**Hand-over after the visit to the city transit authority**

The authority is preparing a tender for its underground stations. It wants an autonomous floor scrubber with twin roller brushes that cleans and dries concourses at night. An attendant steers it by hand from behind between sites. We should plan for 400 machines a year.

**Getting there**
- The smallest lift has a 900 mm clear door and a car 1,400 mm deep. It is rated at 300 kg, and the machine rides alone with its water aboard.
- Ramps are 6 per cent. Travel speed is at least 1 m/s.

**Cleaning**
- 70 litres of clean water aboard. Waste stays aboard and drains into a floor gully.
- Scrubbed path at least 450 mm wide, with no more than 250 mm left unscrubbed along a wall.
- The floor must be dried in the same pass, also in turns of 0.7 m radius.
- Joints and dips in the paving reach 8 mm.
- Brushes and collected grit must come out without lifting the machine.

**Power**
- 3.6 hours of cleaning on one charge, and a recharge within 5 hours.
- The authority's docks are already specified: two level contacts, 357 and 387 mm above the floor, reaching 50 mm out from the dock, 29.2 V, 30 A. Depots also charge by plug.

**Safety and surroundings**
- IEC 60335-2-72 and IEC 63327 apply. Staff are about at night, so the machine must see people, stop when touched, and hold on a ramp without power.
- Indoors, 5 to 40 °C, always wet, with detergent, winter grit and brine.

**The maker**
It builds cleaning machines in small series. Its moulding tools must open in one straight pull, without slides, and its press takes nothing longer than half a metre.

The designer's answer:

## What the stations ask of the machine

I budget 199 kg dry, so 269 kg with 70 litres. On a 6 per cent ramp the weight pulls back with 269 × 9.81 × 0.06 = 158 N. Rolling at 2 per cent adds 53 N, and I allow 60 N for squeegee and skirts: about 270 N in all. The lift decides the outline, and the wet floor decides what stays uncoated.

## Choices that fix the layout

| Question | Taken | Rejected, and why |
|---|---|---|
| Supports | Two driven wheels, one front caster | Two casters make four rigid points; an 8 mm dip takes load off a driven wheel |
| Drive | Motors inside the wheels | A driven axle would fill the 212 mm between the axle brackets, where the squeegee's yoke and arm swing |
| Waste water | A tank in a shaft through the clean tank | A tank over the whole 690 mm length: on the ramp its surface rises 21 mm at one end, against 11 mm in one 353 mm long inside |
| Brush suspension | Parallel links | A single arm: with the rear roller 395 mm behind its pivot, 8 mm of float sets the two rollers 2.9 mm apart in height |
| Roller drive | Motors above the rollers, with belts | A 160 mm motor on the roller's end would reach 422 mm from the centre line, 110 mm past the bumper |
| Squeegee | Swinging | A fixed beam 267 mm behind the axle is dragged 21° askew in a 0.7 m turn |

The shaft also helps service. Waste tank, shelf, fan and battery lift out upward while the clean tank stays bolted down.

## Water in, water out

The clean tank's plan less the shaft is about 0.25 m², so 70 litres stand some 280 mm deep, well below the filler. Water falls through a tap, strainer and valve to a bar with ten 2 mm jets.

The squeegee's 38 mm hose leads to a pipe that rises inside the waste tank. The fan hangs under the shelf and draws air through a second pipe. That pipe's mouth is 42 mm above the 48-litre level, where a switch shuts the water valve at once. The fan runs on for another metre of travel, as the rear blade follows 0.8 m behind the jets and the floor would otherwise stay wet. A float ball is the second guard.

## Axes: needed and given

| Axis | Needed | Given |
|---|---|---|
| Each drive wheel | 135 N × 0.1 m = 13.5 N m | 14 N m rated, 30 peak |
| Each roller | 123 N × 0.36 × 0.069 m = 3.1 N m | 3.1 N m at 600 rpm |
| Deck lift | 30 kg × 9.81 × 2 = 590 N | 750 N, self-locking |
| Squeegee lift | 7 kg at 0.22 m over a 50 mm lever = 300 N | 400 N, self-locking |

The roller torque comes from a 200 W motor at 1,800 rpm through 16 and 48 teeth. The rollers turn against each other, so their drag on the machine largely cancels. The driver limits current on floors with more grip. The 0.36 is a guess with no torque in hand: friction on the stations' paving is to be measured, and more of it asks for stronger motors.

The deck actuator pulls at the middle of the upper link, hence the factor of two. Its eye is slotted, so the lowered deck floats 10 mm either way and presses with about 25 kg. At 750 N its 12 mm pin bends with 375 N × 105 mm / 170 mm³ = 232 MPa, so I make it, and the other clipped pins with it, from 420 stainless, which yields at about 345 MPa annealed.

Each wheel's fixed axle is clamped by its flat. With 1,000 N at the tyre, 54 mm outside the clamp, the 20 mm section with its flat and 8 mm cable bore sees about 80 MPa. C45 yields at about 305 MPa, which leaves room for jolts; fatigue at the flat's end is still to be worked out.

## A tail that follows

The squeegee's pivot is 58 mm ahead of the axle and its suction port 325 mm behind the pivot. In a 0.7 m turn the arm settles at asin(325/702) − atan(58/700) = 23°. Rubber buffers stop it at 30°. A spring brings it back to the middle when raised.

The blades span 854 mm and the rollers 520 mm; blades 40 mm shorter would miss the front roller's outer end by some 7 mm in that turn. Rollers near the beam's tips fend off walls once the blades' ends, some 13 mm further out, have bent. Two small wheels set how far the blades bend: 11 mm, so that 3 mm are left to press with at the bottom of an 8 mm dip. Two star knobs release the beam.

## Pieces for 400 a year

| Family | Material | Process, and what it asks |
|---|---|---|
| Tanks, lid, rear shroud | HDPE, 4 to 10 mm | Rotomoulded: large radii, openings cut afterwards |
| Tower shell, fascia, belt covers, front skirt | ABS, 3 or 4 mm | Vacuum-formed: open on one side, with draft |
| Console bezel, sensor hood, small covers | ABS | Injection-moulded: all under 500 mm, one pull |
| Filler cap, charge flap, finger grips | TPU | Injection-moulded, soft enough to snap or plug in |
| Chassis, deck, links, arm | Mild steel S235 | Laser, brake, welding, powder |
| Grit tray, spray bar | Stainless 304 | Folded sheet; sawn tube |
| Shafts; housings and wheel rims | Stainless 303; aluminium 6061 | Turned |
| Squeegee beam | Aluminium A356 | Sand-cast, walls milled |
| Blades and side skirts | Natural rubber | Cut from sheet |

Bought: battery, wheel motors and brakes, roller motors, belts, fan, actuators, caster, sensors, computer and drivers.

## Stopping and wiring

The stop button and the rubber safety edge are in series with the contactor's coil. When it drops out, the wheel brakes close. Electronics stand in the dry tower. Leads run down it and back between the chassis rails; each wheel's cable passes through its axle. Loops reach the deck and the squeegee.

## Building and reaching it

1. Weld and coat the chassis; fit squeegee yoke, wheels and caster.
2. Build the deck on a bench, then hang it on its links and pin the actuator.
3. Fit battery, shelf with fan, electronics, front skirt and bumper.
4. Lower the clean tank; add the belt covers and the tower shell, whose four screws drop into notched bars.
5. Fit waste tank, shroud, lid and squeegee.

Rollers and grit tray slide out on the right. The right belt cover overlaps the end door's rear corner, so its three screws come out first, then the door's two.

## Check against the brief

The model that follows doesn't have the safety-rated lidars, or the safety edges at sides and tail, asked for below; its release waits for them.

| Target | Verdict |
|---|---|
| 900 mm door | Met: 854 mm, squeegee centred |
| 1,400 mm car | Met: 1,217 mm with squeegee raised, about 1,270 if also swung |
| 300 kg | Met on the 269 kg budget; to be weighed |
| 6 per cent ramp | Met on force with deck and squeegee raised, 280 N rated against 158 + 53 = 211 N; scrubbing uphill takes 270 N, and more if the lips, bent by 11 mm, drag harder than allowed for, so that and wet grip are to be tested |
| 1 m/s | Met: 115 rpm on 200 mm tyres gives 1.2 m/s |
| Steering by hand | Not shown: grips, speed knob and direction rocker are there, but how the attendant turns the machine with them is to be worked out |
| 70 litres, draining to a gully | 70 litres met. Turned down, the drain hose ends about 200 mm above the floor, so a push-on extension 0.4 m long, not in the model yet, must come with each machine and take it into the gully. Some 1.5 litres stay below its outlet; draining is to be tested |
| 450 mm path | Met: 520 mm |
| 250 mm at walls | 167 mm by geometry; the steering error on top is to be tested |
| Drying in 0.7 m turns | Met by 9 mm by geometry: the arm settles at 23°, where the blades' outer tip runs at a radius of 1,054 mm, the outermost jet at 1,045 and the front roller's outer end at 1,040; pick-up to be tested. Each degree of swing past 23° takes back 5 mm, so that angle is to be measured, and the blades lengthened if it reaches 25° |
| 8 mm joints and dips | Deck and squeegee follow, floating 10 and 13 mm either way; the blades bend by 11 mm, as with 3 mm they would miss the bottom of narrow dips by 5 mm. Their drag and drying narrow dips are to be tested, as is pick-up near the beam's ends, where the bent front lip can touch the rear one |
| Brushes and grit without lifting | Met, but slow: a belt cover and the end door come off first |
| 3.6 hours | Missed at full rating (3,072 Wh / 1,113 W = 2.8 h), so the drivers cap the draw: 3,072 Wh / 850 W = 3.6 h, no reserve; to be tested, and a larger battery to be worked out, as an aged one falls short |
| 5-hour recharge | 120 Ah / 30 A = 4 h; the final taper is to be tested |
| Dock | Met: bars at 357 and 387 mm, 28 mm behind the bumper's front, where the contacts reach 50 |
| Plug charging | Met: socket on the tower's right side |
| Holding without power | Met on brake force, 500 N against 158; wet grip to be tested |
| Seeing people, stopping when touched | Missed: from 1.2 m/s the machine needs 0.39 m, or 0.57 m down the ramp, the safety edge is 22 mm deep, and the lidars that must slow it aren't safety-rated. The edge ends 621 mm ahead of the axle; sides and tail need one too |
| Standards, heat, brine | To be tested, the standards only once such lidars and edges are in |

Weak spots that stay open:
- The waste tank holds 48 litres, so it needs draining before the clean water is used up, unless 22 litres stay on the floor or dry off. Will the authority accept a drain stop part-way, or must the tank grow?
- Fan and rollers alone draw 900 W at full rating; level travel adds (53 + 60) N × 1 m/s = 113 W and the electronics some 100 W. To stay within 850 W, their drivers cap fan and rollers at 630 W together, the fan first, as the rollers need their full torque; drying with less suction is to be tested. The rollers' 400 W and the 113 W are shaft power, so the motors' losses must still be fitted under the cap.
- From 1.2 m/s the brakes need 0.39 m (500 N on 269 kg), and 0.57 m down a ramp, where 342 N are left. The safety edge is only 22 mm deep, so the lidars must slow the machine near people. Down a ramp, 0.1 m/s takes 14 mm of that depth: 10 mm in the 0.1 s I allow for contactor and brakes to act, then 269 × 0.1² / 2 / (500 − 158) N = 4 mm. Safety-rated lidars must hold it to that speed; some 80 mm tall, they must be let into the chassis plate, as the tower shell leaves 52 mm above it. Where the present ones stand, the plate's edge is 45 mm away and a bumper post 60 mm, so seats and openings are still to be worked out. The closing time and how far the edge gives are to be measured.
- At the fan's full 15 kPa the waste tank's 10 mm walls see about 8 MPa (0.43 × 0.015 MPa × (353 / 10)²), a third of HDPE's yield of about 25 MPa. Walls of 7 mm would see 17 MPa, and a crack would spill onto fan and battery. That yield is a short-term value: creep and fatigue at 40 °C are to be worked out, and whether the walls need ribs. The walls still bow inward; how far is to be measured.
- At the top of the deck's float the actuator's eye just reaches the upper link's crosspiece, which must therefore sit lower.
- A stalled deck actuator could pull 1,500 N and double the pin stress, so the driver's limit for it, 8 A in the model, must be set to the current that it draws at 750 N.

design.py (build123d, millimetres) builds the pieces and their assembly, and ends with product, the parts list, where each made piece names the folder of its shop programs. Its other words: bodies: what moves as one, the first standing still; joins: how the copies of a body hold; joints: a tree, each at 0 in the pose drawn; stops: copies that meet at the end of a range; loops: pins that close a linkage; couples: gears, screws, belts and cables; rolls: how it runs on the floor; springs: their two ends; cables: drawn only; order: each copy with the way it comes from, and how far; show: about six seconds of the product at work; along: threaded on before the wire is fixed; slings: cloth or cord fast to two bodies; carries: the load of its use; yearly: how many are made in a year; spec: the ratings, loads, sizes and flows of such a product; drives: what moves each axis; tools: tool points with their payload. Part 1 of 5:

FILE: design.py
"""Autonomous floor scrubber with twin roller brushes. X forward from the drive axle, Y to its left, Z up; deck and squeegee stand raised."""
import math
from functools import cache

from build123d import *


# ---------------------------------------------------------------- sizes: tanks and covers
CHASSIS_Z, CHASSIS_T = 276, 6
CHASSIS_TOP = CHASSIS_Z + CHASSIS_T
TANK_Z, TANK_FRONT, TANK_WALL = 292, 541, 5
SIDE_Y, SIDE_LEAN, FENDER_Y = 285, 0.03, 290
SHOULDER_X, TANK_TOP, TOP_FALL = 88, 1108, 0.08
SHROUD_Y, SHROUD_TOP, SHROUD_WALL = 246, 1152, 4
LID_WALL, LID_GAP, HINGE_X, HINGE_Z, LID_OPEN = 4, 4, -97, 1180, 120
TOWER_X, TOWER_Z, COVER_WALL, FASCIA_WALL = 545, 334, 4, 3
BELT_TOP, BELT_LOW, SKIRT_TOP, SKIRT_LOW = CHASSIS_TOP + COVER_WALL, 218, 303, 86
BELT_REAR_X, BELT_FRONT_X, SEAM = -150, 545, 2
CONSOLE_TILT, SPOUT_TILT = 52, 48
CONSOLE = Plane((-219, 0, 1098), (0, -1, 0), (-math.sin(math.radians(CONSOLE_TILT)), 0, math.cos(math.radians(CONSOLE_TILT))))
SPOUT = Plane((-241, 0, 758), (0, -1, 0), (-math.sin(math.radians(SPOUT_TILT)), 0, math.cos(math.radians(SPOUT_TILT))))
BEZEL_H, BEZEL_WALL = 20, 3
BEZEL_HOLE, BEZEL_SLOT = 4.8, 1  # ISO 273 coarse for M4
EDGE_BREAK = 0.3  # on the cut edges of plates that are too large to tumble


def side(z):
    """Half the width of tank and tower at height z."""
    return SIDE_Y - SIDE_LEAN * (z - TANK_Z)


def tank_top(x):
    return TANK_TOP - TOP_FALL * (x - SHOULDER_X)


def tower_side(x, z):
    return side(z) - 1 - 0.02 * (x - TOWER_X)


def lid_top(x):
    return 1171 - 0.08 * (x - SHOULDER_X)


def on_side(x, z, *rounds):
    return (x, side(z), z, *rounds)


def on_plane(plane, v, n, y, *rounds):
    p = plane.from_local_coords((0, v, n))
    return (p.X, y, p.Z, *rounds)


# Sections of the sculpted bodies: corners (x, y, z), each with its own two roundings where they differ from the rest.
TANK_RINGS = [
    [(-214, 40, 500), (-214, 62, 500), (-214, 84, 500), (-214, 106, 500), (-214, 106, 440), (-214, 106, 352)],
    [(-214, 56, 545), (-212, 80, 572), (-194, 180, 634), (-184, 222, 630), (-184, 222, 480), (-180, 222, TANK_Z)],
    [(-252, 62, 624), (-210, 86, 656), (-190, 186, 660), (-152, FENDER_Y, 652), (-152, FENDER_Y, 480), (-150, FENDER_Y, TANK_Z)],
    [on_plane(SPOUT, -76, 0, 70, 12, 18), (-186, 92, 686), (-172, 190, 688), (-116, FENDER_Y, 648, 14), (242, FENDER_Y, 576, 75), (390, FENDER_Y, TANK_Z)],
    [on_plane(SPOUT, -30, 0, 74), (-162, 96, 716), (-152, 190, 716), (-102, 259, 705, 20), (304, 259, 623, 85), (436, 259, TANK_Z)],
    [on_plane(SPOUT, 25, 0, 76), (-188, 98, 775), (-174, 185, 775), on_side(-104, 766, 25), on_side(358, 683, 95), on_side(504, TANK_Z)],
    [on_plane(SPOUT, 74, 0, 76), (-190, 100, 813), (-176, 185, 813), on_side(-112, 813, 22), on_side(395, 735), on_side(TANK_FRONT, TANK_Z, 21, 21)],
    [(-76, 76, 813), (-76, 100, 813), (-76, 185, 813), on_side(-76, 813), on_side(410, 800), on_side(TANK_FRONT, 620)],
    [(SHOULDER_X, 76, 994), (SHOULDER_X, 100, 994), (SHOULDER_X, 185, 994), on_side(SHOULDER_X, 994), on_side(415, 900), on_side(TANK_FRONT, 860)],
    [(SHOULDER_X, 76, 1070), (SHOULDER_X, 100, 1070), (SHOULDER_X, 185, 1070), on_side(SHOULDER_X, 1070), on_side(380, 1010), on_side(TANK_FRONT, 1038)],
    [(SHOULDER_X, 76, TANK_TOP), (SHOULDER_X, 100, TANK_TOP), (SHOULDER_X, 185, TANK_TOP), on_side(SHOULDER_X, TANK_TOP), on_side(300, tank_top(300)), on_side(462, tank_top(462))],
]
TANK_ROUNDS, TANK_BLENDS = [12, 12, 30, 19, 20, 19], [14, 20, 14, 5, 8, 5, 17, 14, 22, 14, 19]
ARCH_RINGS = [
    [(-160, 330, 200), (-146, 330, 560), (158, 330, 508), (290, 330, 200)],
    [(-156, 292, 215), (-144, 292, 560), (158, 292, 508), (283, 292, 215)],
    [(-124, 280, 235), (-114, 280, 463), (148, 280, 418), (222, 280, 235)],
    [(-107, 288, 255), (-98, 288, 445), (136, 288, 403), (196, 288, 255)],
]
# The drain hose's recess, from below: rear edge, front edge, heights at both, depth, flare. Its front rib is thicker
HOSE_RECESS = [(440, 511, 440, 440, -4, 0), (440, 511, 480, 480, 10, 0), (440, 511, 552, 552, 58, 0), (440, 511, 845, 845, 58, 0), (412, 511, 885, 885, 58, 0), (412, 511, 1077, 1047, 58, 0), (412, 511, 1089, 1061, 58, 20), (412, 511, 1130, 1102, 58, 20)]
RECESS_DEPTH = 58
SHROUD_RINGS = [
    [(82, 150, SHROUD_TOP), (-110, 150, SHROUD_TOP), on_plane(CONSOLE, 110, -BEZEL_H, 150), on_plane(CONSOLE, -122, -BEZEL_H, 150), on_plane(CONSOLE, -120, -56, 150), (-191, 130, 892), (-191, 130, 817), (-82, 150, 817), (82, 150, 997)],
    [(82, 190, SHROUD_TOP), (-110, 190, SHROUD_TOP), on_plane(CONSOLE, 110, -BEZEL_H, 214), on_plane(CONSOLE, -122, -BEZEL_H, 214), on_plane(CONSOLE, -120, -56, 196), (-187, 162, 894), (-187, 162, 817), (-82, 180, 817), (82, 180, 997)],
    [(82, 206, SHROUD_TOP), (-97, 208, 1150), on_plane(CONSOLE, 84, -48, 216), on_plane(CONSOLE, -80, -54, 215), (-208, 204, 968), (-178, 190, 898), (-178, 190, 817), (-82, 200, 817), (82, 200, 997)],
    [(82, 226, 1133), (-85, 227, 1132), (-128, 219, 1116), (-166, 216, 1070), (-166, 216, 940), (-164, 215, 888), (-164, 215, 817), (-82, 222, 817), (82, 222, 997)],
    [(82, SHROUD_Y, 1112), (-66, SHROUD_Y, 1112), (-90, SHROUD_Y, 1106), (-96, SHROUD_Y, 1086), (-96, SHROUD_Y, 940), (-100, SHROUD_Y, 888), (-116, SHROUD_Y, 817), (-82, SHROUD_Y, 817), (82, SHROUD_Y, 997)],
]
SHROUD_ROUNDS, SHROUD_BLENDS = [12, 10, 12, 12, 13, 12, 13, 12, 25], [30, 12, 9, 9, 12]
POD_RINGS = [  # along the shroud's slanted edge, in from that edge, and y
    [(45, 30, 190), (200, 30, 190), (195, 105, 190), (45, 105, 190)],
    [(14, 5, 232), (236, 5, 232), (218, 118, 232), (36, 132, 205)],
    [(26, 23, 252), (220, 23, 252), (209, 100, 252), (42, 103, 250)],
    [(46, 58, 310), (194, 58, 310), (192, 76, 310), (48, 76, 310)],
]
SLANT = Plane((-82, 0, 817), (164, 0, 180), (0, -1, 0))
LID_RINGS = [
    [(-119, 116, 1168), (-119, 116, 1189), (-119, 104, 1201)],
    [(-58, 116, 1154), (-58, 116, 1182), (-58, 104, 1201)],
    [(-36, 116, 1154), (-36, 116, 1172), (-36, 102, 1184)],
    [(80, 150, 1154), (74, 150, 1173), (84, 124, 1181)],
    [(104, 258, tank_top(104) + LID_GAP), (102, 258, 1136), (118, 205, lid_top(118))],
    [(350, 258, tank_top(350) + LID_GAP), (350, 258, 1112), (350, 208, lid_top(350))],
    [(465, 259, tank_top(465) + LID_GAP), (465, 259, 1102), (465, 212, lid_top(465) - 6)],
    [(TANK_FRONT, 260, 1045), (TANK_FRONT, 260, 1068), (TANK_FRONT, 218, 1099)],
]
CROWN, CROWN_TOP = [(135, 142), (394, 142), (394, 56), (354, 56), (354, 102), (175, 102)], 1200
TOWER_EDGE = [(520, 183, 296), (814, 183, 306), (810, 183, 415, 25), (766, 219, 530, 40), (738, 219, 915, 45), (690, 219, 1005, 40), (520, 219, 1102)]
TOWER_SIDE = [(520, 296), (742, 304), (738, 415, 25), (732, 530, 40), (712, 890, 45), (672, 965, 40), (520, 1053)]
TOWER_CROWN = 7
FASCIA_WINDOW = [(150, 421, 30), (202, 530, 120), (202, 1012)]

FASCIA_DISH = [[(830, 12, 455), (830, 203, 455), (830, 203, 815), (830, 24, 815)], [(803, 13, 462), (803, 202, 462), (764, 202, 812), (764, 26, 812)], [(750, 64, 560), (750, 146, 560), (735, 160, 765), (735, 70, 765)]]
FASCIA_NOSE = [[(752, 28, 436), (734, 60, 481), (712, 60, 536)], [(788, 26, 446), (772, 56, 486), (752, 56, 536)], [(806, 17, 474), (797, 32, 490), (779, 32, 522)]]
FASCIA_Y, FASCIA_Z, BOND = 212, 408, 0.1
BELT_PLAN = [(-150, 287), (178, 287), (200, 280), (243, 290), (385, 290), (420, 270), (505, 284)]
LEFT_BELT_PLAN = [*BELT_PLAN[:4], (418, 290), (450, 274), BELT_PLAN[-1]]  # room for the brush drive
BELT_LOWER_EDGE = [(-190, 219), (25, 219, 60), (108, 150, 20), (186, 186, 20), (204, BELT_LOW, 20), (570, BELT_LOW), (570, 100), (-190, 100)]
REAR_BELT_PLAN = [(-234, 45), (-222, 125), (-196, 222), (-158, 287), (-100, 289)]
SKIRT_PLAN = [(816, 183), (741, 282), (480, 282)]
SKIRT_ARCH = [(500, BELT_LOW), (598, BELT_LOW, 30), (646, 50), (500, 50)]
BELT_DRAFT = 0.02

BELT_FLANGE_Y = 236
HOOD_PULL, HOOD_WALL = 30, 2.8
HOOD_PLANE = Plane((0, 0, 0), (math.sin(math.radians(HOOD_PULL)), 0, -math.cos(math.radians(HOOD_PULL))), (math.cos(math.radians(HOOD_PULL)), 0, math.sin(math.radians(HOOD_PULL))))
HOOD_PLAN = [(-312, 68, 12), (-402, 102, 40), (-667, 118, 4)]  # seen along the pull; the humps' undersides slope
HOOD_HUMPS = [
    [[(551, 64, 1082), (588, 64, 1100), (735, 64, 1018), (762, 64, 948), (722, 64, 920), (690, 64, 915), (550, 64, 1050)], [(551, 96, 1064), (573, 96, 1064), (688, 96, 996), (724, 96, 940), (706, 96, 926), (690, 96, 920), (550, 96, 1046)]],
    [[(744, 72, 934), (758, 72, 924), (760, 72, 898), (732, 72, 878), (695, 72, 878), (695, 72, 934)], [(726, 90, 936), (732, 90, 926), (734, 90, 896), (724, 90, 886), (695, 90, 886), (695, 90, 936)]],
    [[(732, 60, 898), (789, 58, 857), (769, 54, 817), (738, 50, 787), (695, 50, 787), (695, 60, 898)], [(726, 90, 892), (736, 81, 865, 8), (738, 66, 820), (720, 55, 787), (695, 55, 787), (695, 90, 892)]],
    [[(577, 24, 1094), (642, 24, 1126), (658, 24, 1120), (652, 30, 1050), (596, 30, 1060)], [(580, 44, 1086), (618, 44, 1074), (636, 44, 1064), (642, 44, 1050), (596, 44, 1060)]],
]
HOOD_ROOTS = [(0, 2), (3, 1.5), (2, 2), (1, 1.5)]  # each hump and the radius at its root
FLAP_X, FLAP_Z, DOCK_Z, DOCK_BARS = 622, 614, 372, (357, 387)
STUD_WASHER, STUD_NUT, STUD_LUG, LUG_BARREL = 1, 4.7, 1, (15, 0, 2.8)  # on each dock bar's stud the cable lug lies between two nuts
BEZEL_PLAN = [(-208, -112, 22), (208, -112, 22), (208, 34, 8), (172, 34, 8), (172, 100, 8), (-208, 100, 22)]
SCREEN = (222, 140)
BUTTONS, STOP_BUTTON, KEY_SWITCH, ROCKER, KNOB_V = [(-138, 55), (138, -48)], (-140, -48), (-172, 52), (140, 52), 68
PANEL_D, GRIP = 22, (128, 15)  # IEC 60947-5-1 panel controls; the finger grips
BEACON, BEACON_Z, LUG_W, PEG_AT = (-34, 236), 1164, 20, (324, 122, CROWN_TOP)
SONAR_Z, SONAR_PITCH, SONAR_D, LAMP_Z = 247, 24, 18, 177

# ---------------------------------------------------------------- sizes: chassis and running gear
CHASSIS_PLAN = [(-215, 55, 40), (-184, 205, 40), (-150, 260, 20), (728, 260, 20), (795, 172, 20)]
RAIL_Y, PLATE_T = 72, 6
COARSE = {3: 0.5, 4: 0.7, 5: 0.8, 6: 1.0, 8: 1.25, 10: 1.5}  # pitches of the metric threads
CABLE_WAYS, RAIL_WAYS, TOWER_WAY = [(140, 0), (495, 45), (495, -45)], [(150, 253), (535, 253)], (562, -60, 655, 60)
TRACK, WHEEL_D, TYRE_W, RIM_D, COVER_PCD = 480, 200, 60, 170, 158
AXLE_D, AXLE_FLAT, FOOT_Y, FOOT_T, FOOT_HOLES = 20, 8, 150, 10, (38, 26)
FOOT_Z = WHEEL_D / 2 + AXLE_FLAT
CASTER_X, CASTER_TRAIL, CASTER_D, CASTER_H = 722, 25, 100, 135
BUMPER_Z, LIDAR_AT = 70, (700, 215)
BUMPER_PLAN, BUMPER_W = [(856, 60), (842, 205), (745, 312), (621, 312)], 22
BAY, BAY_R = (112, -185, 516, 185), 25  # dry shaft for battery, fan and recovery tank
SHELF_Z, SHELF_T, RECOVERY, RECOVERY_WALL = 583, 8, (135, 177, 508), 10  # the wall bears 15 kPa of suction
FULL_Z, PORT_HOLE, PORT_STEM, SEAL_LIP = 1018, 22, 16, 2  # 48 litres in the recovery tank; the seals of tap and level switches
BATTERY = (280, -148, CHASSIS_TOP, 470, 148, 552)  # 25.6 V 120 Ah
FAN_AT, SUCTION_AT, PIPE_D, DRAIN_AT, TAP_AT, VALVE_AT = (205, 60), (192, -112), 40, (473, 626), (470, -216), (578, -175)
AIR_TOP, FLOAT_D, FLOAT_SEAT = 1060, 50, 32  # the float ball rises against a seat at the height of the air pipe's mouth
CAGE_X, CAGE_D, CAGE_H, CAGE_WALL, CAGE_HEAD = 56, 56, 100, 2, 22  # the room in its cage, which hangs beside the pipe
FRAME_X, FRAME_Y, FRAME_T, BAR_T, BAR_Z = 556, 112, 4, 6, (400, 880)
BRACKET_X, LUG_FOOT = SHOULDER_X - 10, 10
SLEEVE_AT = (150, 1052)  # the console's cable passes here
CORD_X, CORD_Y, CORD_Z = 125, (-100, -60), 1080  # the lid's lanyard hangs behind the recovery tank

# ---------------------------------------------------------------- sizes: brush deck
ROLLER_D, ROLLER_L, ROLLER_X = 138, 520, (255, 400)
DECK_LIFT, DECK_SPARE, DECK_FLOAT = 25, 15, 10  # it stands so high, lifts so much more, and floats so far either way of the floor
ROLLER_Z = ROLLER_D / 2 + DECK_LIFT
DECK_REAR, DECK_FRONT, DECK_LOW, DECK_TOP, DECK_Y, END_T = 112, 479, 42, 171, 262, 5
PULLEY_TEETH, BELT_PITCH, MOTOR_X, MOTOR_Z = (16, 48), 5, (289, 366), 209  # 405-5M belts
PULLEY_Z, BELT_SET = (-16, -6), 2  # each motor slides so far either way to tension its belt
SKIRT_Y, SKIRT_X, SKIRT_TABS, SPRAY_AT, CORNER_ROLLER = 297, (90, 565), (160, 462), (487, 80), (535, -282)
TAB_Z, STRIP_Z, DOOR_TOP = 138, 65, 192
LINK, LINK_RISE, LINK_X, LINK_Z, LUG_Y, PIN_D = 140, 5, 650, (113, 178), 99.5, 12
LINK_TILT = math.degrees(math.asin(LINK_RISE / LINK))
DECK_PIN_X = LINK_X - math.sqrt(LINK ** 2 - LINK_RISE ** 2)
LIFT_EYE, LIFT_TOP = ((LINK_X + DECK_PIN_X) / 2, 0, LINK_Z[1] + LINK_RISE / 2), (580, 0, 440)

# ---------------------------------------------------------------- sizes: squeegee, as it stands on the floor
SWING_X, ARM_HINGE, ARM_LIFT, YOKE_Y, YOKE_TOP, YOKE_T, YOKE_REAR = 58, (0, 0, 150), 12, 44, 233, 8, -20
SWING, ARM_Y, ARM_FLOAT, LEG_Y, BUFFER = 30, 34, 2.5, 41, (25, 10)  # the arm swings against rubber buffers on the inner legs
BUFFER_Y = FOOT_Y - LEG_Y - PLATE_T / 2
BUFFER_AT, EAR_Y, EAR_BACK = (-28, 155), 46, 12  # an ear on each side of the arm meets the buffer's face flat, raised or lowered
EAR_ROOT, EAR_TIP = ((SWING_X - (BUFFER_Y - BUFFER[1] - y * math.cos(math.radians(SWING))) / math.sin(math.radians(SWING)), y) for y in (ARM_Y, EAR_Y))
SPRING_X, SPRING_Z, SPRING_D, SPRING_WIRE, SPRING_FREE = (-120, -10), (CHASSIS_Z + YOKE_TOP) / 2, 15, 2, 92  # centres the squeegee
RAISED = Pos(ARM_HINGE) * Rot(0, ARM_LIFT, 0) * Pos(-Vector(ARM_HINGE))
YOKE_EYE, HORN_EYE = (35, 0, 203), (-112, 0, 192)
BEAM_REAR, BEAM_FRONT = (501, 800), (964, 1199)  # centre x and radius of both walls
BLADE_SCREW_Z, BLADE_SCREW_ANGLES = 45, (-13.5, -4, 4, 13.5)
BEAM_Y, BEAM_LOW, BEAM_TOP, BEAM_WALL, BEAM_ROOF, BLADE_SPAN, BLADE_T = 405, 20, 63, 5, 8, 850, (4, 3)
PORT_X, PORT_D, GUIDE_AT, SUPPORT_AT, KNOB_AT, HOSE_CLAMP = -267, 38, (-193, 366), (-313, 213, 33), (-260, 122), (-196, -76, 112)  # the blades bend by 11 before the wheels bear


# ---------------------------------------------------------------- sizes: hoses
SUCTION_ARCH = [(-268, -2, 200), (-284, -16, 238), (-300, -46, 236), (-296, -68, 196), (-266, -76, 168)]
SIGHT_CURVE = [(-196, -229, 712), (-222, -232, 608), (-235, -238, 469), (-226, -246, 362)]
DRAIN_CURVE = [(484, -252, 690), (482, -250, 760)]
FEED_BEND = 40  # the solution hose loops back from the tap to the valve at this radius

# ---------------------------------------------------------------- sculpted bodies
def inset(points, by, normal=Vector(0, 0, 1)):
    """A flat outline drawn in all round by a distance."""
    pts = [Vector(*p) for p in points]
    turn = sum((a.cross(b) for a, b in zip(pts, pts[1:] + pts[:1])), Vector()).dot(normal)
    inward = [(normal * math.copysign(1, turn)).cross(b - a).normalized() for a, b in zip(pts, pts[1:] + pts[:1])]
    return [p + (m + n) * (by / (1 + m.dot(n))) for p, m, n in zip(pts, inward[-1:] + inward, inward)]


def patch_edge(points):
    a, c = points[0], points[-1]
    return Edge.make_line(a, c) if all((b - a).cross(c - a).length < 1e-7 * (c - a).length for b in points[1:-1]) else Edge.make_bezier(*points)


def patch(net):
    """The face over a square net of control points; a plane where they are flat."""
    normal = (net[-1][-1] - net[0][0]).cross(net[-1][0] - net[0][-1]).normalized()
    if all(abs((p - net[0][0]).dot(normal)) < 1e-8 for row in net for p in row):
        return Face(Wire([patch_edge(border) for border in (net[0], [r[-1] for r in net], net[-1], [r[0] for r in net])]))
    return Face.make_bezier_surface(net)


def cell(net, r, c, degree):
    return [[net[r + a][(c + b) % len(net[0])] for b in range(degree + 1)] for a in range(degree + 1)]


def moved_in(net, by):
    """The net of quartic patches that lies a wall's thickness behind a net of quadratic ones."""
    value, slope = lambda t: ((1 - t) ** 2, 2 * t * (1 - t), t * t), lambda t: (t - 1, 1 - 2 * t, t)
    weighed = lambda points, weights: [sum(p[k] * w for p, w in zip(points, weights)) for k in range(3)]
    mix = lambda q, u, v: Vector(*weighed([weighed(row, v) for row in q], u))
    net = [[tuple(p) for p in row] for row in net]
    rows, columns = len(net) // 2, len(net[0]) // 2

    through = ((-13 / 12, 4, -3, 4 / 3, -1 / 4), (13 / 18, -32 / 9, 20 / 3, -32 / 9, 13 / 18), (-1 / 4, 4 / 3, -3, 4, -13 / 12), (0, 0, 0, 0, 1))

    def spot(r, c):
        i, j = (k // 4 - (k % 8 == 0 and k > 0 or k == last) for k, last in ((r, 4 * rows), (c, None)))
        q, u, v = cell(net, 2 * i, 2 * j, 2), r / 4 - i, c / 4 - j
        return tuple(mix(q, value(u), value(v)) - mix(q, slope(u), value(v)).cross(mix(q, value(u), slope(v))).normalized() * by)

    def fitted(line):
        return [line[0]] + [weighed(line[k:k + 5], weights) for k in range(0, len(line) - 1, 4) for weights in through]

    spots = [fitted([spot(r, c or 4 * columns) for c in range(4 * columns + 1)])[:-1] for r in range(4 * rows + 1)]
    return [[Vector(*p) for p in row] for row in zip(*map(fitted, zip(*spots)))]


def soft_loft(rings, rounds, blends, wall=0.0):
    """A loft through polygons, the first and last flat, with every edge blended: rounds along the loft, blends across it. With wall: the room inside (negative: the body grown)."""
    m = len(rings[0])
    rounds = rounds if isinstance(rounds, list) else [rounds] * m
    blends = blends if isinstance(blends, list) else [blends] * len(rings)
    pts = [[Vector(*p[:3]) for p in ring] for ring in rings]
    along = [[p[3] if len(p) > 3 else r for p, r in zip(ring, rounds)] for ring in rings]
    across = [[p[4] if len(p) > 4 else b for p in ring] for ring, b in zip(rings, blends)]
    area = lambda ring: sum((a.cross(b) for a, b in zip(ring, ring[1:] + ring[:1])), Vector()).normalized()
    pts = [inset(pts[0], blends[0], area(pts[0])), *pts, inset(pts[-1], blends[-1], area(pts[-1]))]
    along, across, n = [along[0], *along, along[-1]], [None, *across, None], len(pts)

    def square(i, j, edge, creases):
        """How much further a blend reaches along an edge that meets its crease aslant."""
        return 1 / max(0.3, min(edge.normalized().cross((p - pts[i][j]).normalized()).length for p in creases))

    def share(sizes, a, b, creases):
        edge = pts[b[0]][b[1]] - pts[a[0]][a[1]]
        own, other = (sizes[i][j] * (square(i, j, edge, creases(i, j)) if sizes[i][j] < 21 else 1) for i, j in (a, b))
        return own / max(edge.length, (own + other) / 0.92)

    in_ring = lambda i, j: (pts[i][j - 1], pts[i][(j + 1) % m])
    in_column = lambda i, j: [pts[k][j] for k in (i - 1, i + 1) if 0 < k < n - 1] if 0 < i < n - 1 else [pts[1 if i == 0 else n - 2][j]]

    def control(i, j, a, b):
        k, q = i + a, (j + b) % m
        v = 0 if not a else 1 if across[k] is None else share(across, (i, j), (k, j), in_ring)
        near, far = (share(along, (r, j), (r, q), in_column) if b else 0 for r in (i, k))
        return (pts[i][j] + (pts[i][q] - pts[i][j]) * near) * (1 - v) + (pts[k][j] + (pts[k][q] - pts[k][j]) * far) * v

    def halved(row):
        return [p for k in range(0, len(row), 3) for p in (*row[k:k + 3], (row[k + 2] + row[(k + 3) % len(row)]) / 2)]

    net = [halved([control(i, j, a, b) for j in range(m) for b in (-1, 0, 1)]) for i in range(1, n - 1) for a in (-1, 0, 1)]
    net = [list(row) for row in zip(*(halved(list(column))[:-1] for column in zip(*net)))]
    if wall:
        net = moved_in(net, math.copysign(1, area(pts[1]).dot(sum(pts[1], Vector()) - sum(pts[2], Vector()))) * wall)
    degree = len(net[0]) // (2 * m)
    faces = [patch(cell(net, r, c, degree)) for r in range(0, len(net) - 1, degree) for c in range(0, len(net[0]), degree)]
    faces += [Face(Wire([patch_edge((row + row[:1])[c:c + degree + 1]) for c in range(0, len(row), degree)])) for row in (net[0], net[-1])]
    return Solid(Shell(faces)).fix().clean()


def flipped(ring):
    return [(p[0], -p[1], *p[2:]) for p in ring]


def both_halves(ring):
    """A section drawn for the left half, closed by its mirror image."""
    return ring + flipped(ring)[::-1]


def both_sides(rings):
    """Sections drawn from the middle out to the left, with their mirror images."""
    return [flipped(ring) for ring in rings[::-1]] + rings


def ring_on(plane, outline, height, drawn_in=0):
    return [(*plane.from_local_coords((q.X, q.Y, height)), *p[2:]) for p, q in zip(outline, inset([p[:2] for p in outline], drawn_in))]


# ---------------------------------------------------------------- sketches and features
def outline_face(points, plane=Plane.XY):
    """A flat face through corners (u, v) or (u, v, radius)."""
    pts, edges, ends = [Vector(*p[:2]) for p in points], [], []
    for k, (p, c) in enumerate(zip(points, pts)):
        a, b = (pts[k - 1] - c).normalized(), (pts[(k + 1) % len(pts)] - c).normalized()
        radius, half = p[2] if len(p) > 2 else 0, math.radians(a.get_angle(b)) / 2
        ends.append((c + a * (radius / math.tan(half)), c + b * (radius / math.tan(half))))
        if radius:
            edges.append(Edge.make_three_point_arc(ends[-1][0], c + (a + b).normalized() * (radius / math.sin(half) - radius), ends[-1][1]))
    edges += [Edge.make_line(p[1], q[0]) for p, q in zip(ends, ends[1:] + ends[:1]) if (p[1] - q[0]).length > 1e-6]
    return Face(Wire(edges)).moved(plane.location)


def prism(points, plane, start, end):
    """An outline on a plane, drawn out from one height over it to another."""
    return Solid.extrude(outline_face(points, plane.offset(start)), plane.z_dir * (end - start))


def rect(u0, v0, u1, v1, radius=0):
    return [(u0, v0, radius), (u1, v0, radius), (u1, v1, radius), (u0, v1, radius)]


def block(x0, y0, z0, x1, y1, z1):
    return Solid.make_box(x1 - x0, y1 - y0, z1 - z0, Plane((x0, y0, z0)))


def slot(u, v, length, width):
    return rect(u - length / 2, v - width / 2, u + length / 2, v + width / 2, min(length, width) / 2)


def symmetric(half):
    return half + flipped(half)[::-1]


def folded(path, t, r):
    """The section of a bent sheet: one face runs along the path, the metal lies to its left, bends have the inner radius r."""
    pts = [Vector(*p) for p in path]
    left = [Vector(0, 0, 1).cross(b - a).normalized() for a, b in zip(pts, pts[1:])]
    turns = [m.cross(n).Z for m, n in zip(left[:1] + left, left + left[-1:])]
    other = [p + (m + n) * (t / (1 + m.dot(n))) for p, m, n in zip(pts, left[:1] + left, left + left[-1:])]
    radius = lambda turn: 0 if abs(turn) < 1e-9 else r + t * (turn > 0)
    return [(p.X, p.Y, radius(k)) for p, k in zip(pts, turns)] + [(p.X, p.Y, radius(-k)) for p, k in zip(other, turns)][::-1]


def broken(profile, size=0.5):
    """A turned profile (r, z), drawn anticlockwise, with its square outside corners chamfered, but for those of small bores."""
    pts, out = [Vector(*p) for p in profile], []
    for k, c in enumerate(pts):
        a, b = (pts[k - 1] - c).normalized(), (pts[(k + 1) % len(pts)] - c).normalized()
        out += [c + a * size, c + b * size] if c.X > 4.5 and b.cross(a).Z > 0.99 else [c]
    return [(p.X, p.Y) for p in out]


def pad(points, plane, start, end, mode=Mode.ADD):
    extrude(outline_face(points, plane.offset(start)), end - start, dir=plane.z_dir, mode=mode)


def smaller(points, by):
    """An outline with rounded corners, smaller all round."""
    return [(q.X, q.Y, max(p[2] - by, 0.5) if p[2:] and p[2] else 0) for p, q in zip(points, inset([p[:2] for p in points], by))]


def tapered(points, plane, start, end, draft=1.5):
    """A pad that narrows from start to end by its draft in degrees."""
    far = smaller(points, abs(end - start) * math.tan(math.radians(draft)))
    return Solid.make_loft([outline_face(outline, plane.offset(at)).outer_wire() for outline, at in ((points, start), (far, end))], ruled=True)


def cone(at, way, d, length, draft=1.5):
    return Solid.make_cone(d / 2, d / 2 - length * math.tan(math.radians(draft)), length, Plane(at, z_dir=way))


def pad_x(points, x0, x1, mode=Mode.ADD):
    pad(points, Plane.YZ, x0, x1, mode)


def pad_y(points, y0, y1, mode=Mode.ADD):
    pad(points, Plane.XZ, -y1, -y0, mode)


def pad_z(points, z0, z1, mode=Mode.ADD):
    pad(points, Plane.XY, z0, z1, mode)


def spin(profile, mode=Mode.ADD):
    revolve(outline_face(profile, Plane.XZ), Axis.Z, mode=mode)


def boss(at, way, d, length, mode=Mode.ADD):
    extrude(Face(Wire.make_circle(d / 2, Plane(at, z_dir=way))), length, dir=way, mode=mode)


def hole(at, way, d, depth, kind="plain"):
    """A hole from a point along a direction; kind: plain, drill, pilot (blind), tap, ream, sink (for a countersunk head) or chamfer (its mouth broken by 1)."""
    return Vector(at), Vector(way).normalized(), d, depth, kind


def mouth(d, kind):
    """The diameter to which a hole is countersunk."""
    return {"sink": 2.24 * math.floor(d), "chamfer": d + 2}.get(kind)


def drill(holes):
    for at, way, d, depth, kind in holes:
        if head := mouth(d, kind):
            add(Solid.make_cone(head / 2, d / 2, (head - d) / 2, Plane(at, z_dir=way)), mode=Mode.SUBTRACT)
    add([Solid.make_cylinder(d / 2, depth, Plane(at, z_dir=way)) for at, way, d, depth, _ in holes], mode=Mode.SUBTRACT)


def rout(windows):
    """Cuts openings (plane, outline, from, to) out of the piece in work."""
    add([prism(outline, plane, start, end) for plane, outline, start, end in windows], mode=Mode.SUBTRACT)


def edges_at(piece, axis, level):
    """The edges of the flat faces that lie at this level along an axis."""
    return piece.faces().filter_by(axis).filter_by_position(axis, level - 0.01, level + 0.01).edges()


def hose(points, ways, d, bore, rib=0, pitch=9):
    """A hose along a curve, with a rib at every pitch."""
    path = Edge.make_spline([Vector(p) for p in points], [Vector(w) for w in ways])
    count, across, sections = 2 * round(path.length / pitch / 2) * (2 if rib else 1), None, []
    for k in range(count + 1):
        way = path % (k / count)
        across = (across - way * across.dot(way)).normalized() if across else Plane((0, 0, 0), z_dir=way).x_dir
        sections.append(Plane(path @ (k / count), across, way))
    add(Solid.make_loft([Wire.make_circle(d / 2 - rib * (k % 2), p) for k, p in enumerate(sections)], ruled=True))
    add(Solid.make_loft([Wire.make_circle(bore / 2, p) for p in sections[::2]], ruled=True), mode=Mode.SUBTRACT)


def ring(outer, bore, z0, z1):
    """A plain ring or sleeve about Z."""
    with BuildPart() as part:
        spin(rect(bore / 2, z0, outer / 2, z1))
    return part.part


def tap_drill(d):
    return round(d - COARSE[d], 1)


def turned(profile, holes=(), blind=False):
    """A turned piece; its blind tapped holes are drilled on beyond the thread and end in the drill's point."""
    with BuildPart() as part:
        spin(profile)
        if holes:
            drill(holes)
        for at, way, d, depth, _ in holes * blind:
            r, end = tap_drill(d) / 2, depth + 2 * COARSE[d]
            revolve(outline_face([(0, 0), (r, 0), (r, end), (0, end + 0.6 * r)], Plane.XZ).moved(Plane(at, z_dir=way).location), Axis(at, way), mode=Mode.SUBTRACT)
    return part.part


def plate(outline, plane, start, end, holes=()):
    with BuildPart() as part:
        pad(outline, plane, start, end)
        if holes:
            drill(holes)
    return part.part


# ---------------------------------------------------------------- where the copies stand
X, Y, Z = Vector(1, 0, 0), Vector(0, 1, 0), Vector(0, 0, 1)
HANDS = (1, -1)
AT, STANDARD = {}, {}


def facing(at, way, across=None):
    return Plane(at, across, way).location if across else Plane(at, z_dir=way).location


def mirrored(points):
    return [(p[0], hand * p[1], *p[2:]) for p in points for hand in HANDS]


def circle(d, count, z, first=0):
    return [(d / 2 * math.cos(a), d / 2 * math.sin(a), z) for a in (math.radians(first + 360 * k / count) for k in range(count))]


def fasten(name, standard, points, way, places=(Location(),)):
    """Stainless screws whose heads bear at the points and that are driven along way. Those in metal threads are set with threadlocker."""
    STANDARD[name] = standard + " A2"
    AT[name] = AT.get(name, []) + [place * facing(p, -way) for place in places for p in points]


def holes(name, d, start, depth, kind="plain", of=None, pick=slice(None)):
    """The holes for these screws, from start under their heads; "of" names the piece in whose frame they are given."""
    frames = [Plane(AT[of][0].inverse() * place if of else place) for place in AT[name][pick]]
    return [hole(f.origin - f.z_dir * start, -f.z_dir, d, depth, kind) for f in frames]


def under(depth, *names):
    """The places so far under the heads of these screws."""
    return [place * Pos(0, 0, -depth) for name in names for place in AT[name]]


def on_belt(a, b, share, z, hand, top=BELT_TOP):
    """A place on a belt cover's flat between two corners of its plan."""
    a, b = Vector(a[0], hand * a[1]), Vector(b[0], hand * b[1])
    out = (Z.cross(b - a) * hand).normalized()
    return facing(a + (b - a) * share + out * (BELT_DRAFT * (top - z)) + Z * z, out + Z * BELT_DRAFT, Z.cross(out))


def on_slope(a, b, share, y=0):
    """A place on a face that runs straight across, between two corners (x, y, z) of its section."""
    a, b = Vector(a[0], y, a[2]), Vector(b[0], y, b[2])
    return facing(a + (b - a) * share, (b - a).cross(Y), Y)


# running gear
WHEELS = [facing((0, hand * TRACK / 2, WHEEL_D / 2), Y * hand, X * -hand) for hand in HANDS]
for name in ("Axle", "Wheel rim", "Tyre", "Inner wheel cover", "Outer wheel cover", "Wheel stator", "Wheel rotor", "Brake magnet", "Brake disc", "Wheel encoder", "Axle seal"):
    AT[name] = WHEELS
AT["Encoder magnet"] = [w * Pos(0, 0, 55) for w in WHEELS]
AT["Wheel bearing inner"] = AT["Wheel bearing outer"] = [w * Pos(0, 0, z) for w in WHEELS for z in (-36, 36)]
AT["Cover seal"] = [w * Pos(0, 0, hand * (TYRE_W / 2 - 0.75)) for w in WHEELS for hand in (-1, 1)]
fasten("Inner cover screw", "ISO4762 M4x14", circle(COVER_PCD, 8, -36, 12), Z, WHEELS)
fasten("Outer cover screw", "ISO4762 M4x14", circle(COVER_PCD, 8, 36, 12), -Z, WHEELS)
AT["Rail"] = [Pos(0, hand * (RAIL_Y + PLATE_T / 2)) for hand in HANDS]
AT["Foot plate"] = [*(Pos(0, hand * FOOT_Y, FOOT_Z) for hand in HANDS), Pos(CASTER_X, 0, CASTER_H)]
AT["Axle cap"] = AT["Foot plate"][:2]
AT["Axle leg"] = [Pos(0, hand * FOOT_Y + y) for hand in HANDS for y in (-LEG_Y, LEG_Y)]
AT["Caster leg"] = [Pos(CASTER_X, y) for y in (-LEG_Y, LEG_Y)]
AT["Swing buffer"] = [facing((BUFFER_AT[0], hand * BUFFER_Y, BUFFER_AT[1]), Y * -hand) for hand in HANDS]
AT["Link hanger"] = AT["Deck lug"] = [Pos(0, hand * (LUG_Y + PLATE_T / 2)) for hand in HANDS]
fasten("Axle screw", "ISO4762 M8x40", [(i * FOOT_HOLES[0], j * FOOT_HOLES[1], -30) for i in HANDS for j in HANDS], Z, AT["Axle cap"])
fasten("Caster screw", "ISO4762 M8x14", [(CASTER_X + i * FOOT_HOLES[0], j * FOOT_HOLES[1], CASTER_H - 4) for i in HANDS for j in HANDS], Z)

# what stands on the chassis
BAY_POSTS, BUMPER_POSTS, TANK_FEET = mirrored([(145, 160), (486, 160)]), mirrored([(765, 140), (645, 240)]), mirrored([(-125, 140), (508, 216)])
AT["Shelf post"] = [Pos(x, y, CHASSIS_TOP) for x, y in BAY_POSTS]
AT["Bumper post"] = [Pos(x, y, BUMPER_Z + 5) for x, y in BUMPER_POSTS]
fasten("Post screw", "ISO4762 M8x20", [(x, y, CHASSIS_Z) for x, y in BAY_POSTS], Z)
fasten("Hanger screw", "ISO4762 M8x20", [(x, y, CHASSIS_TOP) for x, y in BUMPER_POSTS], -Z)
fasten("Bumper screw", "ISO7380 M8x20", [(x, y, BUMPER_Z) for x, y in BUMPER_POSTS], Z)
fasten("Shelf screw", "ISO10642 M8x20", [(x, y, SHELF_Z + SHELF_T) for x, y in BAY_POSTS], -Z)
fasten("Fan screw", "ISO10642 M4x16", circle(110, 3, SHELF_Z + SHELF_T), -Z, [Pos(FAN_AT)])
AT["Battery strap"] = [Pos(BATTERY[3], 0, CHASSIS_TOP), Pos(BATTERY[0], 0, CHASSIS_TOP) * Rot(0, 0, 180)]
fasten("Strap screw", "ISO4762 M6x8", [(12, y, 2) for y in (-11, 11)], -Z, AT["Battery strap"])
fasten("Tank screw", "ISO4762 M8x20", [(x, y, CHASSIS_Z) for x, y in TANK_FEET], Z)
fasten("Valve screw", "ISO4762 M5x14", [(VALVE_AT[0] + x, VALVE_AT[1], CHASSIS_TOP) for x in (-25, 25)], -Z)
fasten("Belt screw", "ISO7380 M5x10", [(x, hand * 247, CHASSIS_Z) for hand in HANDS for x in (-125, 215, 470)] + mirrored([(-195, 50, CHASSIS_Z), (-168, 175, CHASSIS_Z)]), Z)
fasten("Skirt screw", "ISO7380 M5x30", mirrored([(560, 240, SKIRT_TOP), (775, 90, SKIRT_TOP)]), -Z)
fasten("Lidar screw", "ISO4762 M4x12", mirrored([(LIDAR_AT[0] + x, LIDAR_AT[1], CHASSIS_Z) for x in (-22, 22)]), Z)
AT["Skirt spacer"] = [p * Pos(0, 0, CHASSIS_TOP - SKIRT_TOP) for p in AT["Skirt screw"]]
AT["Corner lidar"] = [Pos(x, y, CHASSIS_TOP) for x, y in mirrored([LIDAR_AT])]
AT["Tank insert"] = [Pos(x, y, TANK_Z) for x, y in TANK_FEET] + [facing((SHOULDER_X, hand * 100, 1052), X) for hand in HANDS]
AT["Tank pad"] = [facing((x, y, CHASSIS_TOP), -Z) for x, y in mirrored([(70, 216), (300, 216)])]
AT["Pipe grommet"] = [Pos(*at, SHELF_Z + SHELF_T + RECOVERY_WALL) for at in (FAN_AT, SUCTION_AT)]
AT["Suction pipe"], AT["Air pipe"], AT["Float valve"] = [Pos(*SUCTION_AT, CHASSIS_Z - 20)], [Pos(*FAN_AT, SHELF_Z)], [Pos(*FAN_AT, AIR_TOP)]
AT["Float ball"] = [AT["Float valve"][0] * Pos(CAGE_X, 0, FLOAT_D / 2 - CAGE_H)]
AT["Fan"] = AT["Fan impeller"] = [Pos(*FAN_AT, SHELF_Z)]
AT["Caster plate"] = AT["Caster fork"] = [Pos(CASTER_X, 0, CASTER_H)]
AT["Caster wheel"] = [facing((CASTER_X - CASTER_TRAIL, 0, CASTER_D / 2), Y)]
AT["Chassis grommet"] = [facing((*at, CHASSIS_Z), -Z) for at in CABLE_WAYS]
AT["Cable grommet"] = [*(facing((x, hand * (RAIL_Y + PLATE_T), z), Y * hand) for x, z in RAIL_WAYS for hand in HANDS), facing((BRACKET_X - 3, *SLEEVE_AT), -X)]
AT["Cable sleeve"] = [facing((SHOULDER_X, *SLEEVE_AT), X)]
AT["Suction elbow"], AT["Tap"], AT["Filter valve"] = ([Pos(*at, CHASSIS_Z)] for at in (SUCTION_AT, TAP_AT, VALVE_AT))
AT["Drain sleeve"] = [facing((DRAIN_AT[0], BAY[1] + TANK_WALL, DRAIN_AT[1]), -Y)]
fasten("Latch screw", "ISO7380 M5x16", [(444, -279, 338)], Y)
AT["Sight clip"] = [facing((-173, -245.7, 600), (-0.9, -0.42, 0), (0.42, -0.9, 0))]
AT["Port seal"] = [facing((TANK_FRONT, 180, 335), X), facing((RECOVERY[0], 0, FULL_Z), -X), facing((*TAP_AT, TANK_Z), -Z)]
AT["Level sensor"] = [seal * Pos(0, 0, SEAL_LIP) for seal in AT["Port seal"][:2]]

# tower
UNITS = {"Computer": (0, 905, 180, 120, 50), "Wheel driver": (0, 705, 150, 90, 35), "Brush driver": (0, 618, 150, 70, 35), "Converter": (0, 552, 110, 50, 28), "Contactor": (-50, 492, 60, 55, 60), "Main fuse": (50, 492, 60, 36, 30)}  # y, z, width, height, depth
for name, (y, z, width, _, _) in UNITS.items():
    AT[name] = [facing((FRAME_X + FRAME_T, y, z), X, Y)]
    fasten("Unit screw", "ISO4762 M4x6", [(hand * (width / 2 + 6), 0, 2) for hand in HANDS], -Z, AT[name])
BOARD, BOARD_HOLES = (120, 76), [(i * 55, j * 33) for i in HANDS for j in HANDS]
SOCKETS = {  # where pin 1 of each socket stands on the control board
    "Stop button": (-46.5, -28), "Coil": (-33, -28), "Valve": (-19, -28), "Beacon": (-5, -28), "Lamps": (9, -28), "Drivers": (26, -28), "24V": (42, -28),
    "Safety edge": (-46.5, -17), "Computer": (26, -19), "Right eye": (20, -10), "Left eye": (31, -10), "Left belt": (-53, 12), "Right belt": (-53, 3),
    "Console": (-46, 29), "Solution": (-21, 29), "Recovery": (-11, 29), "Pilot": (18, 29)}
AT["Control board"] = [facing((FRAME_X + 8, 0, 797), X, Y)]
AT["Board standoff"] = [AT["Control board"][0] * Pos(u, v, -8) for u, v in BOARD_HOLES]
fasten("Board screw", "ISO4762 M3x6", [(u, v, 1.6) for u, v in BOARD_HOLES], -Z, AT["Control board"])
AT["Cross bar"] = [Pos(0, 0, z) for z in BAR_Z]
SHELL_SCREW_Y, BLOCK_SHIFT = 238, [(side(BAR_Z[0]) - side(z)) / math.hypot(1, SIDE_LEAN) for z in BAR_Z]
AT["Shell block"] = [facing((FRAME_X, hand * SHELL_SCREW_Y, z), (0, -SIDE_LEAN, hand), X) * Pos(0, -shift) for z, shift in zip(BAR_Z, BLOCK_SHIFT) for hand in HANDS]
fasten("Shell screw", "TAPPING 4.2x19", mirrored([(FRAME_X - BAR_T - 0.4, SHELL_SCREW_Y, z) for z in BAR_Z]), X)  # the shell hangs by these
TOWER_FLANK = Plane((FLAP_X, -tower_side(FLAP_X, FLAP_Z), FLAP_Z), (1, 0.02, 0), (0.02, -1, SIDE_LEAN))
DOCK = Plane(Pos(TOWER_CROWN, 0, 0) * on_slope(TOWER_EDGE[2], TOWER_EDGE[1], (TOWER_EDGE[2][2] - DOCK_Z) / (TOWER_EDGE[2][2] - TOWER_EDGE[1][2])))
AT["Charge socket"] = AT["Charge flap"] = [TOWER_FLANK.location]
fasten("Lock screw", "ISO7380 M5x20", [(-34, 42, 0.15)], -Z, AT["Charge flap"])  # behind the flap; it reaches under the lock arm, so that the shell can't lift
AT["Dock plate"] = [DOCK.location]
AT["Dock bar"] = [DOCK.location * Pos(0, z - DOCK_Z, 3) for z in DOCK_BARS]
AT["Dock washer"] = [bar * facing((0, 0, -3 - COVER_WALL - BOND), -Z, X * hand) for bar, hand in zip(AT["Dock bar"], HANDS)]
AT["Dock lug"] = under(-STUD_WASHER - STUD_NUT, "Dock washer")
AT["Dock nut"] = under(-STUD_WASHER, "Dock washer") + under(-STUD_LUG, "Dock lug")
AT["Dock screw"] = under(-STUD_LUG - STUD_NUT - 1, "Dock lug")
AT["Eye light"] = [Pos(738, hand * 144, 848) for hand in HANDS]
AT["Hood camera"] = [on_slope(*HOOD_HUMPS[0][0][2:4], 0.5), on_slope(*HOOD_HUMPS[2][0][1:3], 0.5)]
AT["Top lidar"] = [on_slope(*HOOD_HUMPS[0][0][1:3], 0.71)]

# belt
AT["Sonar"] = [place for hand, plan in zip(HANDS, (LEFT_BELT_PLAN, BELT_PLAN)) for place in (
    on_belt(*plan[:2], 0.49, SONAR_Z, hand), on_belt(plan[3], BELT_PLAN[4], 0.38, SONAR_Z, hand), on_belt(*REAR_BELT_PLAN[1:3], 0.5, SONAR_Z, hand),
    on_belt(SKIRT_PLAN[2], SKIRT_PLAN[1], 0.6, SONAR_Z, hand, SKIRT_TOP), on_belt(SKIRT_PLAN[1], SKIRT_PLAN[0], 0.32, SONAR_Z, hand, SKIRT_TOP), on_belt(SKIRT_PLAN[0], (SKIRT_PLAN[0][0], 0), 0.5, SONAR_Z, hand, SKIRT_TOP))]
AT["Corner lamp"] = [place for hand in HANDS for place in (on_belt(*BELT_PLAN[:2], 0.26, SONAR_Z, hand), on_belt(SKIRT_PLAN[1], SKIRT_PLAN[0], 0.52, LAMP_Z, hand, SKIRT_TOP))]

# shroud, console and lid
POD_LOW, POD_HIGH = (SLANT.from_local_coords((121, ring[0][1], -ring[0][2])) for ring in POD_RINGS[2:])
POD_WAY = SLANT.x_dir.cross(POD_HIGH - POD_LOW) * -1
AT["Depth camera"] = [*(facing(mirrored([tuple((POD_LOW + POD_HIGH) / 2)])[k], mirrored([tuple(POD_WAY)])[k], SLANT.x_dir) for k in (0, 1)), on_slope(SHROUD_RINGS[0][5], SHROUD_RINGS[0][4], 0.63)]
fasten("Camera screw", "ISO7380 M3x8", [(hand * 56, 0, 3) for hand in HANDS], -Z, AT["Depth camera"])
AT["Vent grille"] = [facing((-131, hand * 231, 1014), (-30, hand * 70, 0), Z) for hand in HANDS]
fasten("Grille screw", "ISO7380 M3x6", [(hand * 18.5, hand * 18, 2) for hand in HANDS], -Z, AT["Vent grille"])
AT["Finger grip"] = [facing(on_plane(CONSOLE, -32, -37, hand * 214.6), Y * hand, CONSOLE.y_dir) for hand in HANDS]
AT["Screw cup"] = [*(facing((40, hand * SHROUD_Y, 1055), Y * hand) for hand in HANDS), *(facing((-191, hand * 100, 855), -X) for hand in HANDS)]
fasten("Shroud screw", "ISO7380 M6x12", [(0, 0, -15)], -Z, AT["Screw cup"])
AT["Shroud nut"] = [place * Rot(180, 0, 0) for place in under(6, "Shroud screw")]
AT["Shroud stay"] = [Pos(0, hand * 100) for hand in HANDS]
fasten("Yoke plate screw", "ISO4762 M8x20", mirrored([(SHOULDER_X - 16, 100, 1052)]), X)

for name in ("Console bezel", "Touch screen", "Speed control", "Speed knob", "Stop button", "Key switch", "Rocker switch"):
    AT[name] = [CONSOLE.location]
AT["Push button"] = [CONSOLE.location * Pos(u, v) for u, v in BUTTONS]
PANEL_HOLES = [*BUTTONS, STOP_BUTTON, KEY_SWITCH]
AT["Ring nut"] = [CONSOLE.location * Pos(u, v, -BEZEL_WALL - 6) for u, v in PANEL_HOLES]
BEZEL_SCREWS = [(-150, 88), (0, 88), (150, 88), (-184, -101), (0, -101), (184, -101)]
fasten("Bezel screw", "ISO7380 M4x8", [(u, v, BEZEL_WALL - BEZEL_H) for u, v in BEZEL_SCREWS], -Z, [CONSOLE.location])
fasten("Control screw", "ISO7380 M3x8", [(186, KNOB_V + v, 3 - BEZEL_H) for v in (-27, 27)], -Z, [CONSOLE.location])
AT["Hinge lug"] = [Pos(HINGE_X, hand * (116.2 + LUG_W / 2), SHROUD_TOP) for hand in HANDS]
AT["Hinge pin"] = [facing((HINGE_X, hand * (116 + LUG_W), HINGE_Z), Y * -hand) for hand in HANDS]
fasten("Lug screw", "ISO4762 M5x25", [(28, 0, LUG_FOOT), (42, 0, LUG_FOOT)], -Z, AT["Hinge lug"])
AT["Lug washer"] = under(LUG_FOOT + SHROUD_WALL + 1, "Lug screw")
AT["Lug nut"] = [washer * Rot(180, 0, 0) for washer in AT["Lug washer"]]
fasten("Beacon screw", "ISO7380 M4x8", [(BEACON[0] + x, 178, SHROUD_TOP + 3) for x in (-18, 18)], -Z)
AT["Beacon"], AT["Lid peg"] = [Pos(*BEACON, BEACON_Z)], [Pos(PEG_AT)]
AT["Insert M3"], AT["Insert M4"] = under(3, "Camera screw", "Control screw") + under(2, "Grille screw"), under(3, "Bezel screw", "Beacon screw")
AT["Insert M5"] = under(CHASSIS_T, "Belt screw") + under(0.15, "Lock screw")
CORD_ENDS = [facing((BAY[0] + TANK_WALL, CORD_Y[0], CORD_Z), X, Z), facing((CORD_X, CORD_Y[1], tank_top(CORD_X) + LID_GAP), (-TOP_FALL, 0, -1), Y)]
fasten("Cord screw", "ISO7380 M5x10", [(0, 0, 1.5)], -Z, CORD_ENDS)
AT["Filler neck"] = AT["Filler cap"] = [SPOUT.location]

# brush deck
DRIVE_ENDS = [facing((x, DECK_Y, ROLLER_Z), -Y, X) for x in ROLLER_X]
IDLE_ENDS = [facing((x, -DECK_Y - END_T, ROLLER_Z), Y, X) for x in ROLLER_X]
MOTORS = [facing((x, DECK_Y, MOTOR_Z), -Y, X) for x in MOTOR_X]
SWING_POST = facing((SWING_X, 0, CHASSIS_Z), -Z, X)
AT["Bearing housing"] = DRIVE_ENDS
AT["Swing bearing inner"] = AT["Swing bearing outer"] = [SWING_POST * Pos(0, 0, z) for z in (0, 24)]
AT["Shaft bearing inner"] = AT["Shaft bearing outer"] = [place * Pos(0, 0, z) for place in AT["Bearing housing"] for z in (0, 27)]
AT["Brush shaft"] = AT["Drive hub"] = AT["Brush pulley"] = AT["Roller brush"] = DRIVE_ENDS
AT["Drive pin"] = [place * facing((-35, 0, 57), X) for place in DRIVE_ENDS]
AT["Brush motor"] = AT["Brush motor rotor"] = AT["Motor pulley"] = MOTORS
AT["Idler stub"] = AT["Idler hub"] = IDLE_ENDS
AT["Idler bearing inner"] = AT["Idler bearing outer"] = [place * Pos(0, 0, 20) for place in IDLE_ENDS]
AT["Toothed belt"] = [facing((x, DECK_Y - PULLEY_Z[1], ROLLER_Z), Y, (m - x, 0, MOTOR_Z - ROLLER_Z)) for x, m in zip(ROLLER_X, MOTOR_X)]
AT["Swing shaft"] = AT["Swing housing"] = [SWING_POST]
AT["Set screw"] = [place * facing((0, flat + 6, sum(PULLEY_Z) / 2), Y) for places, flat in ((MOTORS, 3.5), (DRIVE_ENDS, 6.5)) for place in places]
AT["Bar plug"] = [facing((SPRAY_AT[0], hand * (DECK_Y + END_T), SPRAY_AT[1]), Y * hand) for hand in HANDS]
AT["Bar inlet"] = [Pos(SPRAY_AT[0], VALVE_AT[1], SPRAY_AT[1] + 5)]
fasten("Housing screw", "ISO10642 M4x12", circle(40, 3, -END_T), Z, DRIVE_ENDS)
fasten("Pivot screw", "ISO10642 M5x14", circle(53, 4, -CHASSIS_T, 45), Z, [SWING_POST])
fasten("Motor screw", "ISO7380 M4x12", circle(50, 4, -END_T, 45), Z, MOTORS)
fasten("Stub screw", "ISO7380 M8x16", [(0, 0, -END_T)], Z, IDLE_ENDS)
fasten("Door screw", "ISO4762 M5x10", [(x, -DECK_Y - 2 * END_T, 182) for x in (150, 455)], Y)
fasten("Guard screw", "ISO7380 M5x25", [(x, -DECK_Y - 30, 68) for x in (235, 435)], Y)
fasten("Drive cover screw", "ISO7380 M4x20", [(sum(ROLLER_X) / 2, DECK_Y + END_T + 15, z) for z in (75, 150)], -Y)
fasten("Left rail screw", "ISO4762 M5x40", [(x, SKIRT_Y + 3, TAB_Z) for x in SKIRT_TABS], -Y)
fasten("Right rail screw", "ISO4762 M5x35", [(x, -SKIRT_Y - 3, TAB_Z) for x in SKIRT_TABS], Y)
AT["Guard spacer"] = [p * Pos(0, 0, -20) for p in AT["Guard screw"]]
AT["Left rail spacer"] = [p * Pos(0, 0, -33) for p in AT["Left rail screw"]]
AT["Right rail spacer"] = [p * Pos(0, 0, -28) for p in AT["Right rail screw"]]
AT["Skirt rail"], AT["Side skirt"], AT["Clamp strip"] = ([Pos(0, hand * (SKIRT_Y + y)) for hand in HANDS] for y in (1.5, 5, 8.5))
STRIP_X = [SKIRT_X[0] + 25 + 85 * k for k in range(6)]
for hand in HANDS:
    fasten("Strip screw", "ISO7380 M4x12", [(x, hand * (SKIRT_Y + 10), STRIP_Z) for x in STRIP_X], Y * -hand)
AT["Strip nut"] = [place * Rot(180, 0, 0) for place in under(10, "Strip screw")]
AT["Link frame"] = [Pos(LINK_X, 0, z) * Rot(0, LINK_TILT, 0) for z in LINK_Z]
AT["Link pin"] = [facing(at, Y, X) for at in (*((LINK_X, 0, z) for z in LINK_Z), *((DECK_PIN_X, 0, z + LINK_RISE) for z in LINK_Z), LIFT_EYE, LIFT_TOP)]
AT["Pin bush"] = [pin * Pos(0, 0, hand * (LUG_Y + PLATE_T)) * Rot(90 - 90 * hand, 0, 0) for pin in AT["Link pin"][:4] for hand in HANDS]
AT["Link spacer"] = [pin * Pos(0, 0, z) for pin, half in zip(AT["Link pin"][4:], (9.25, 10.25)) for z in (half, -half - 97.5)]
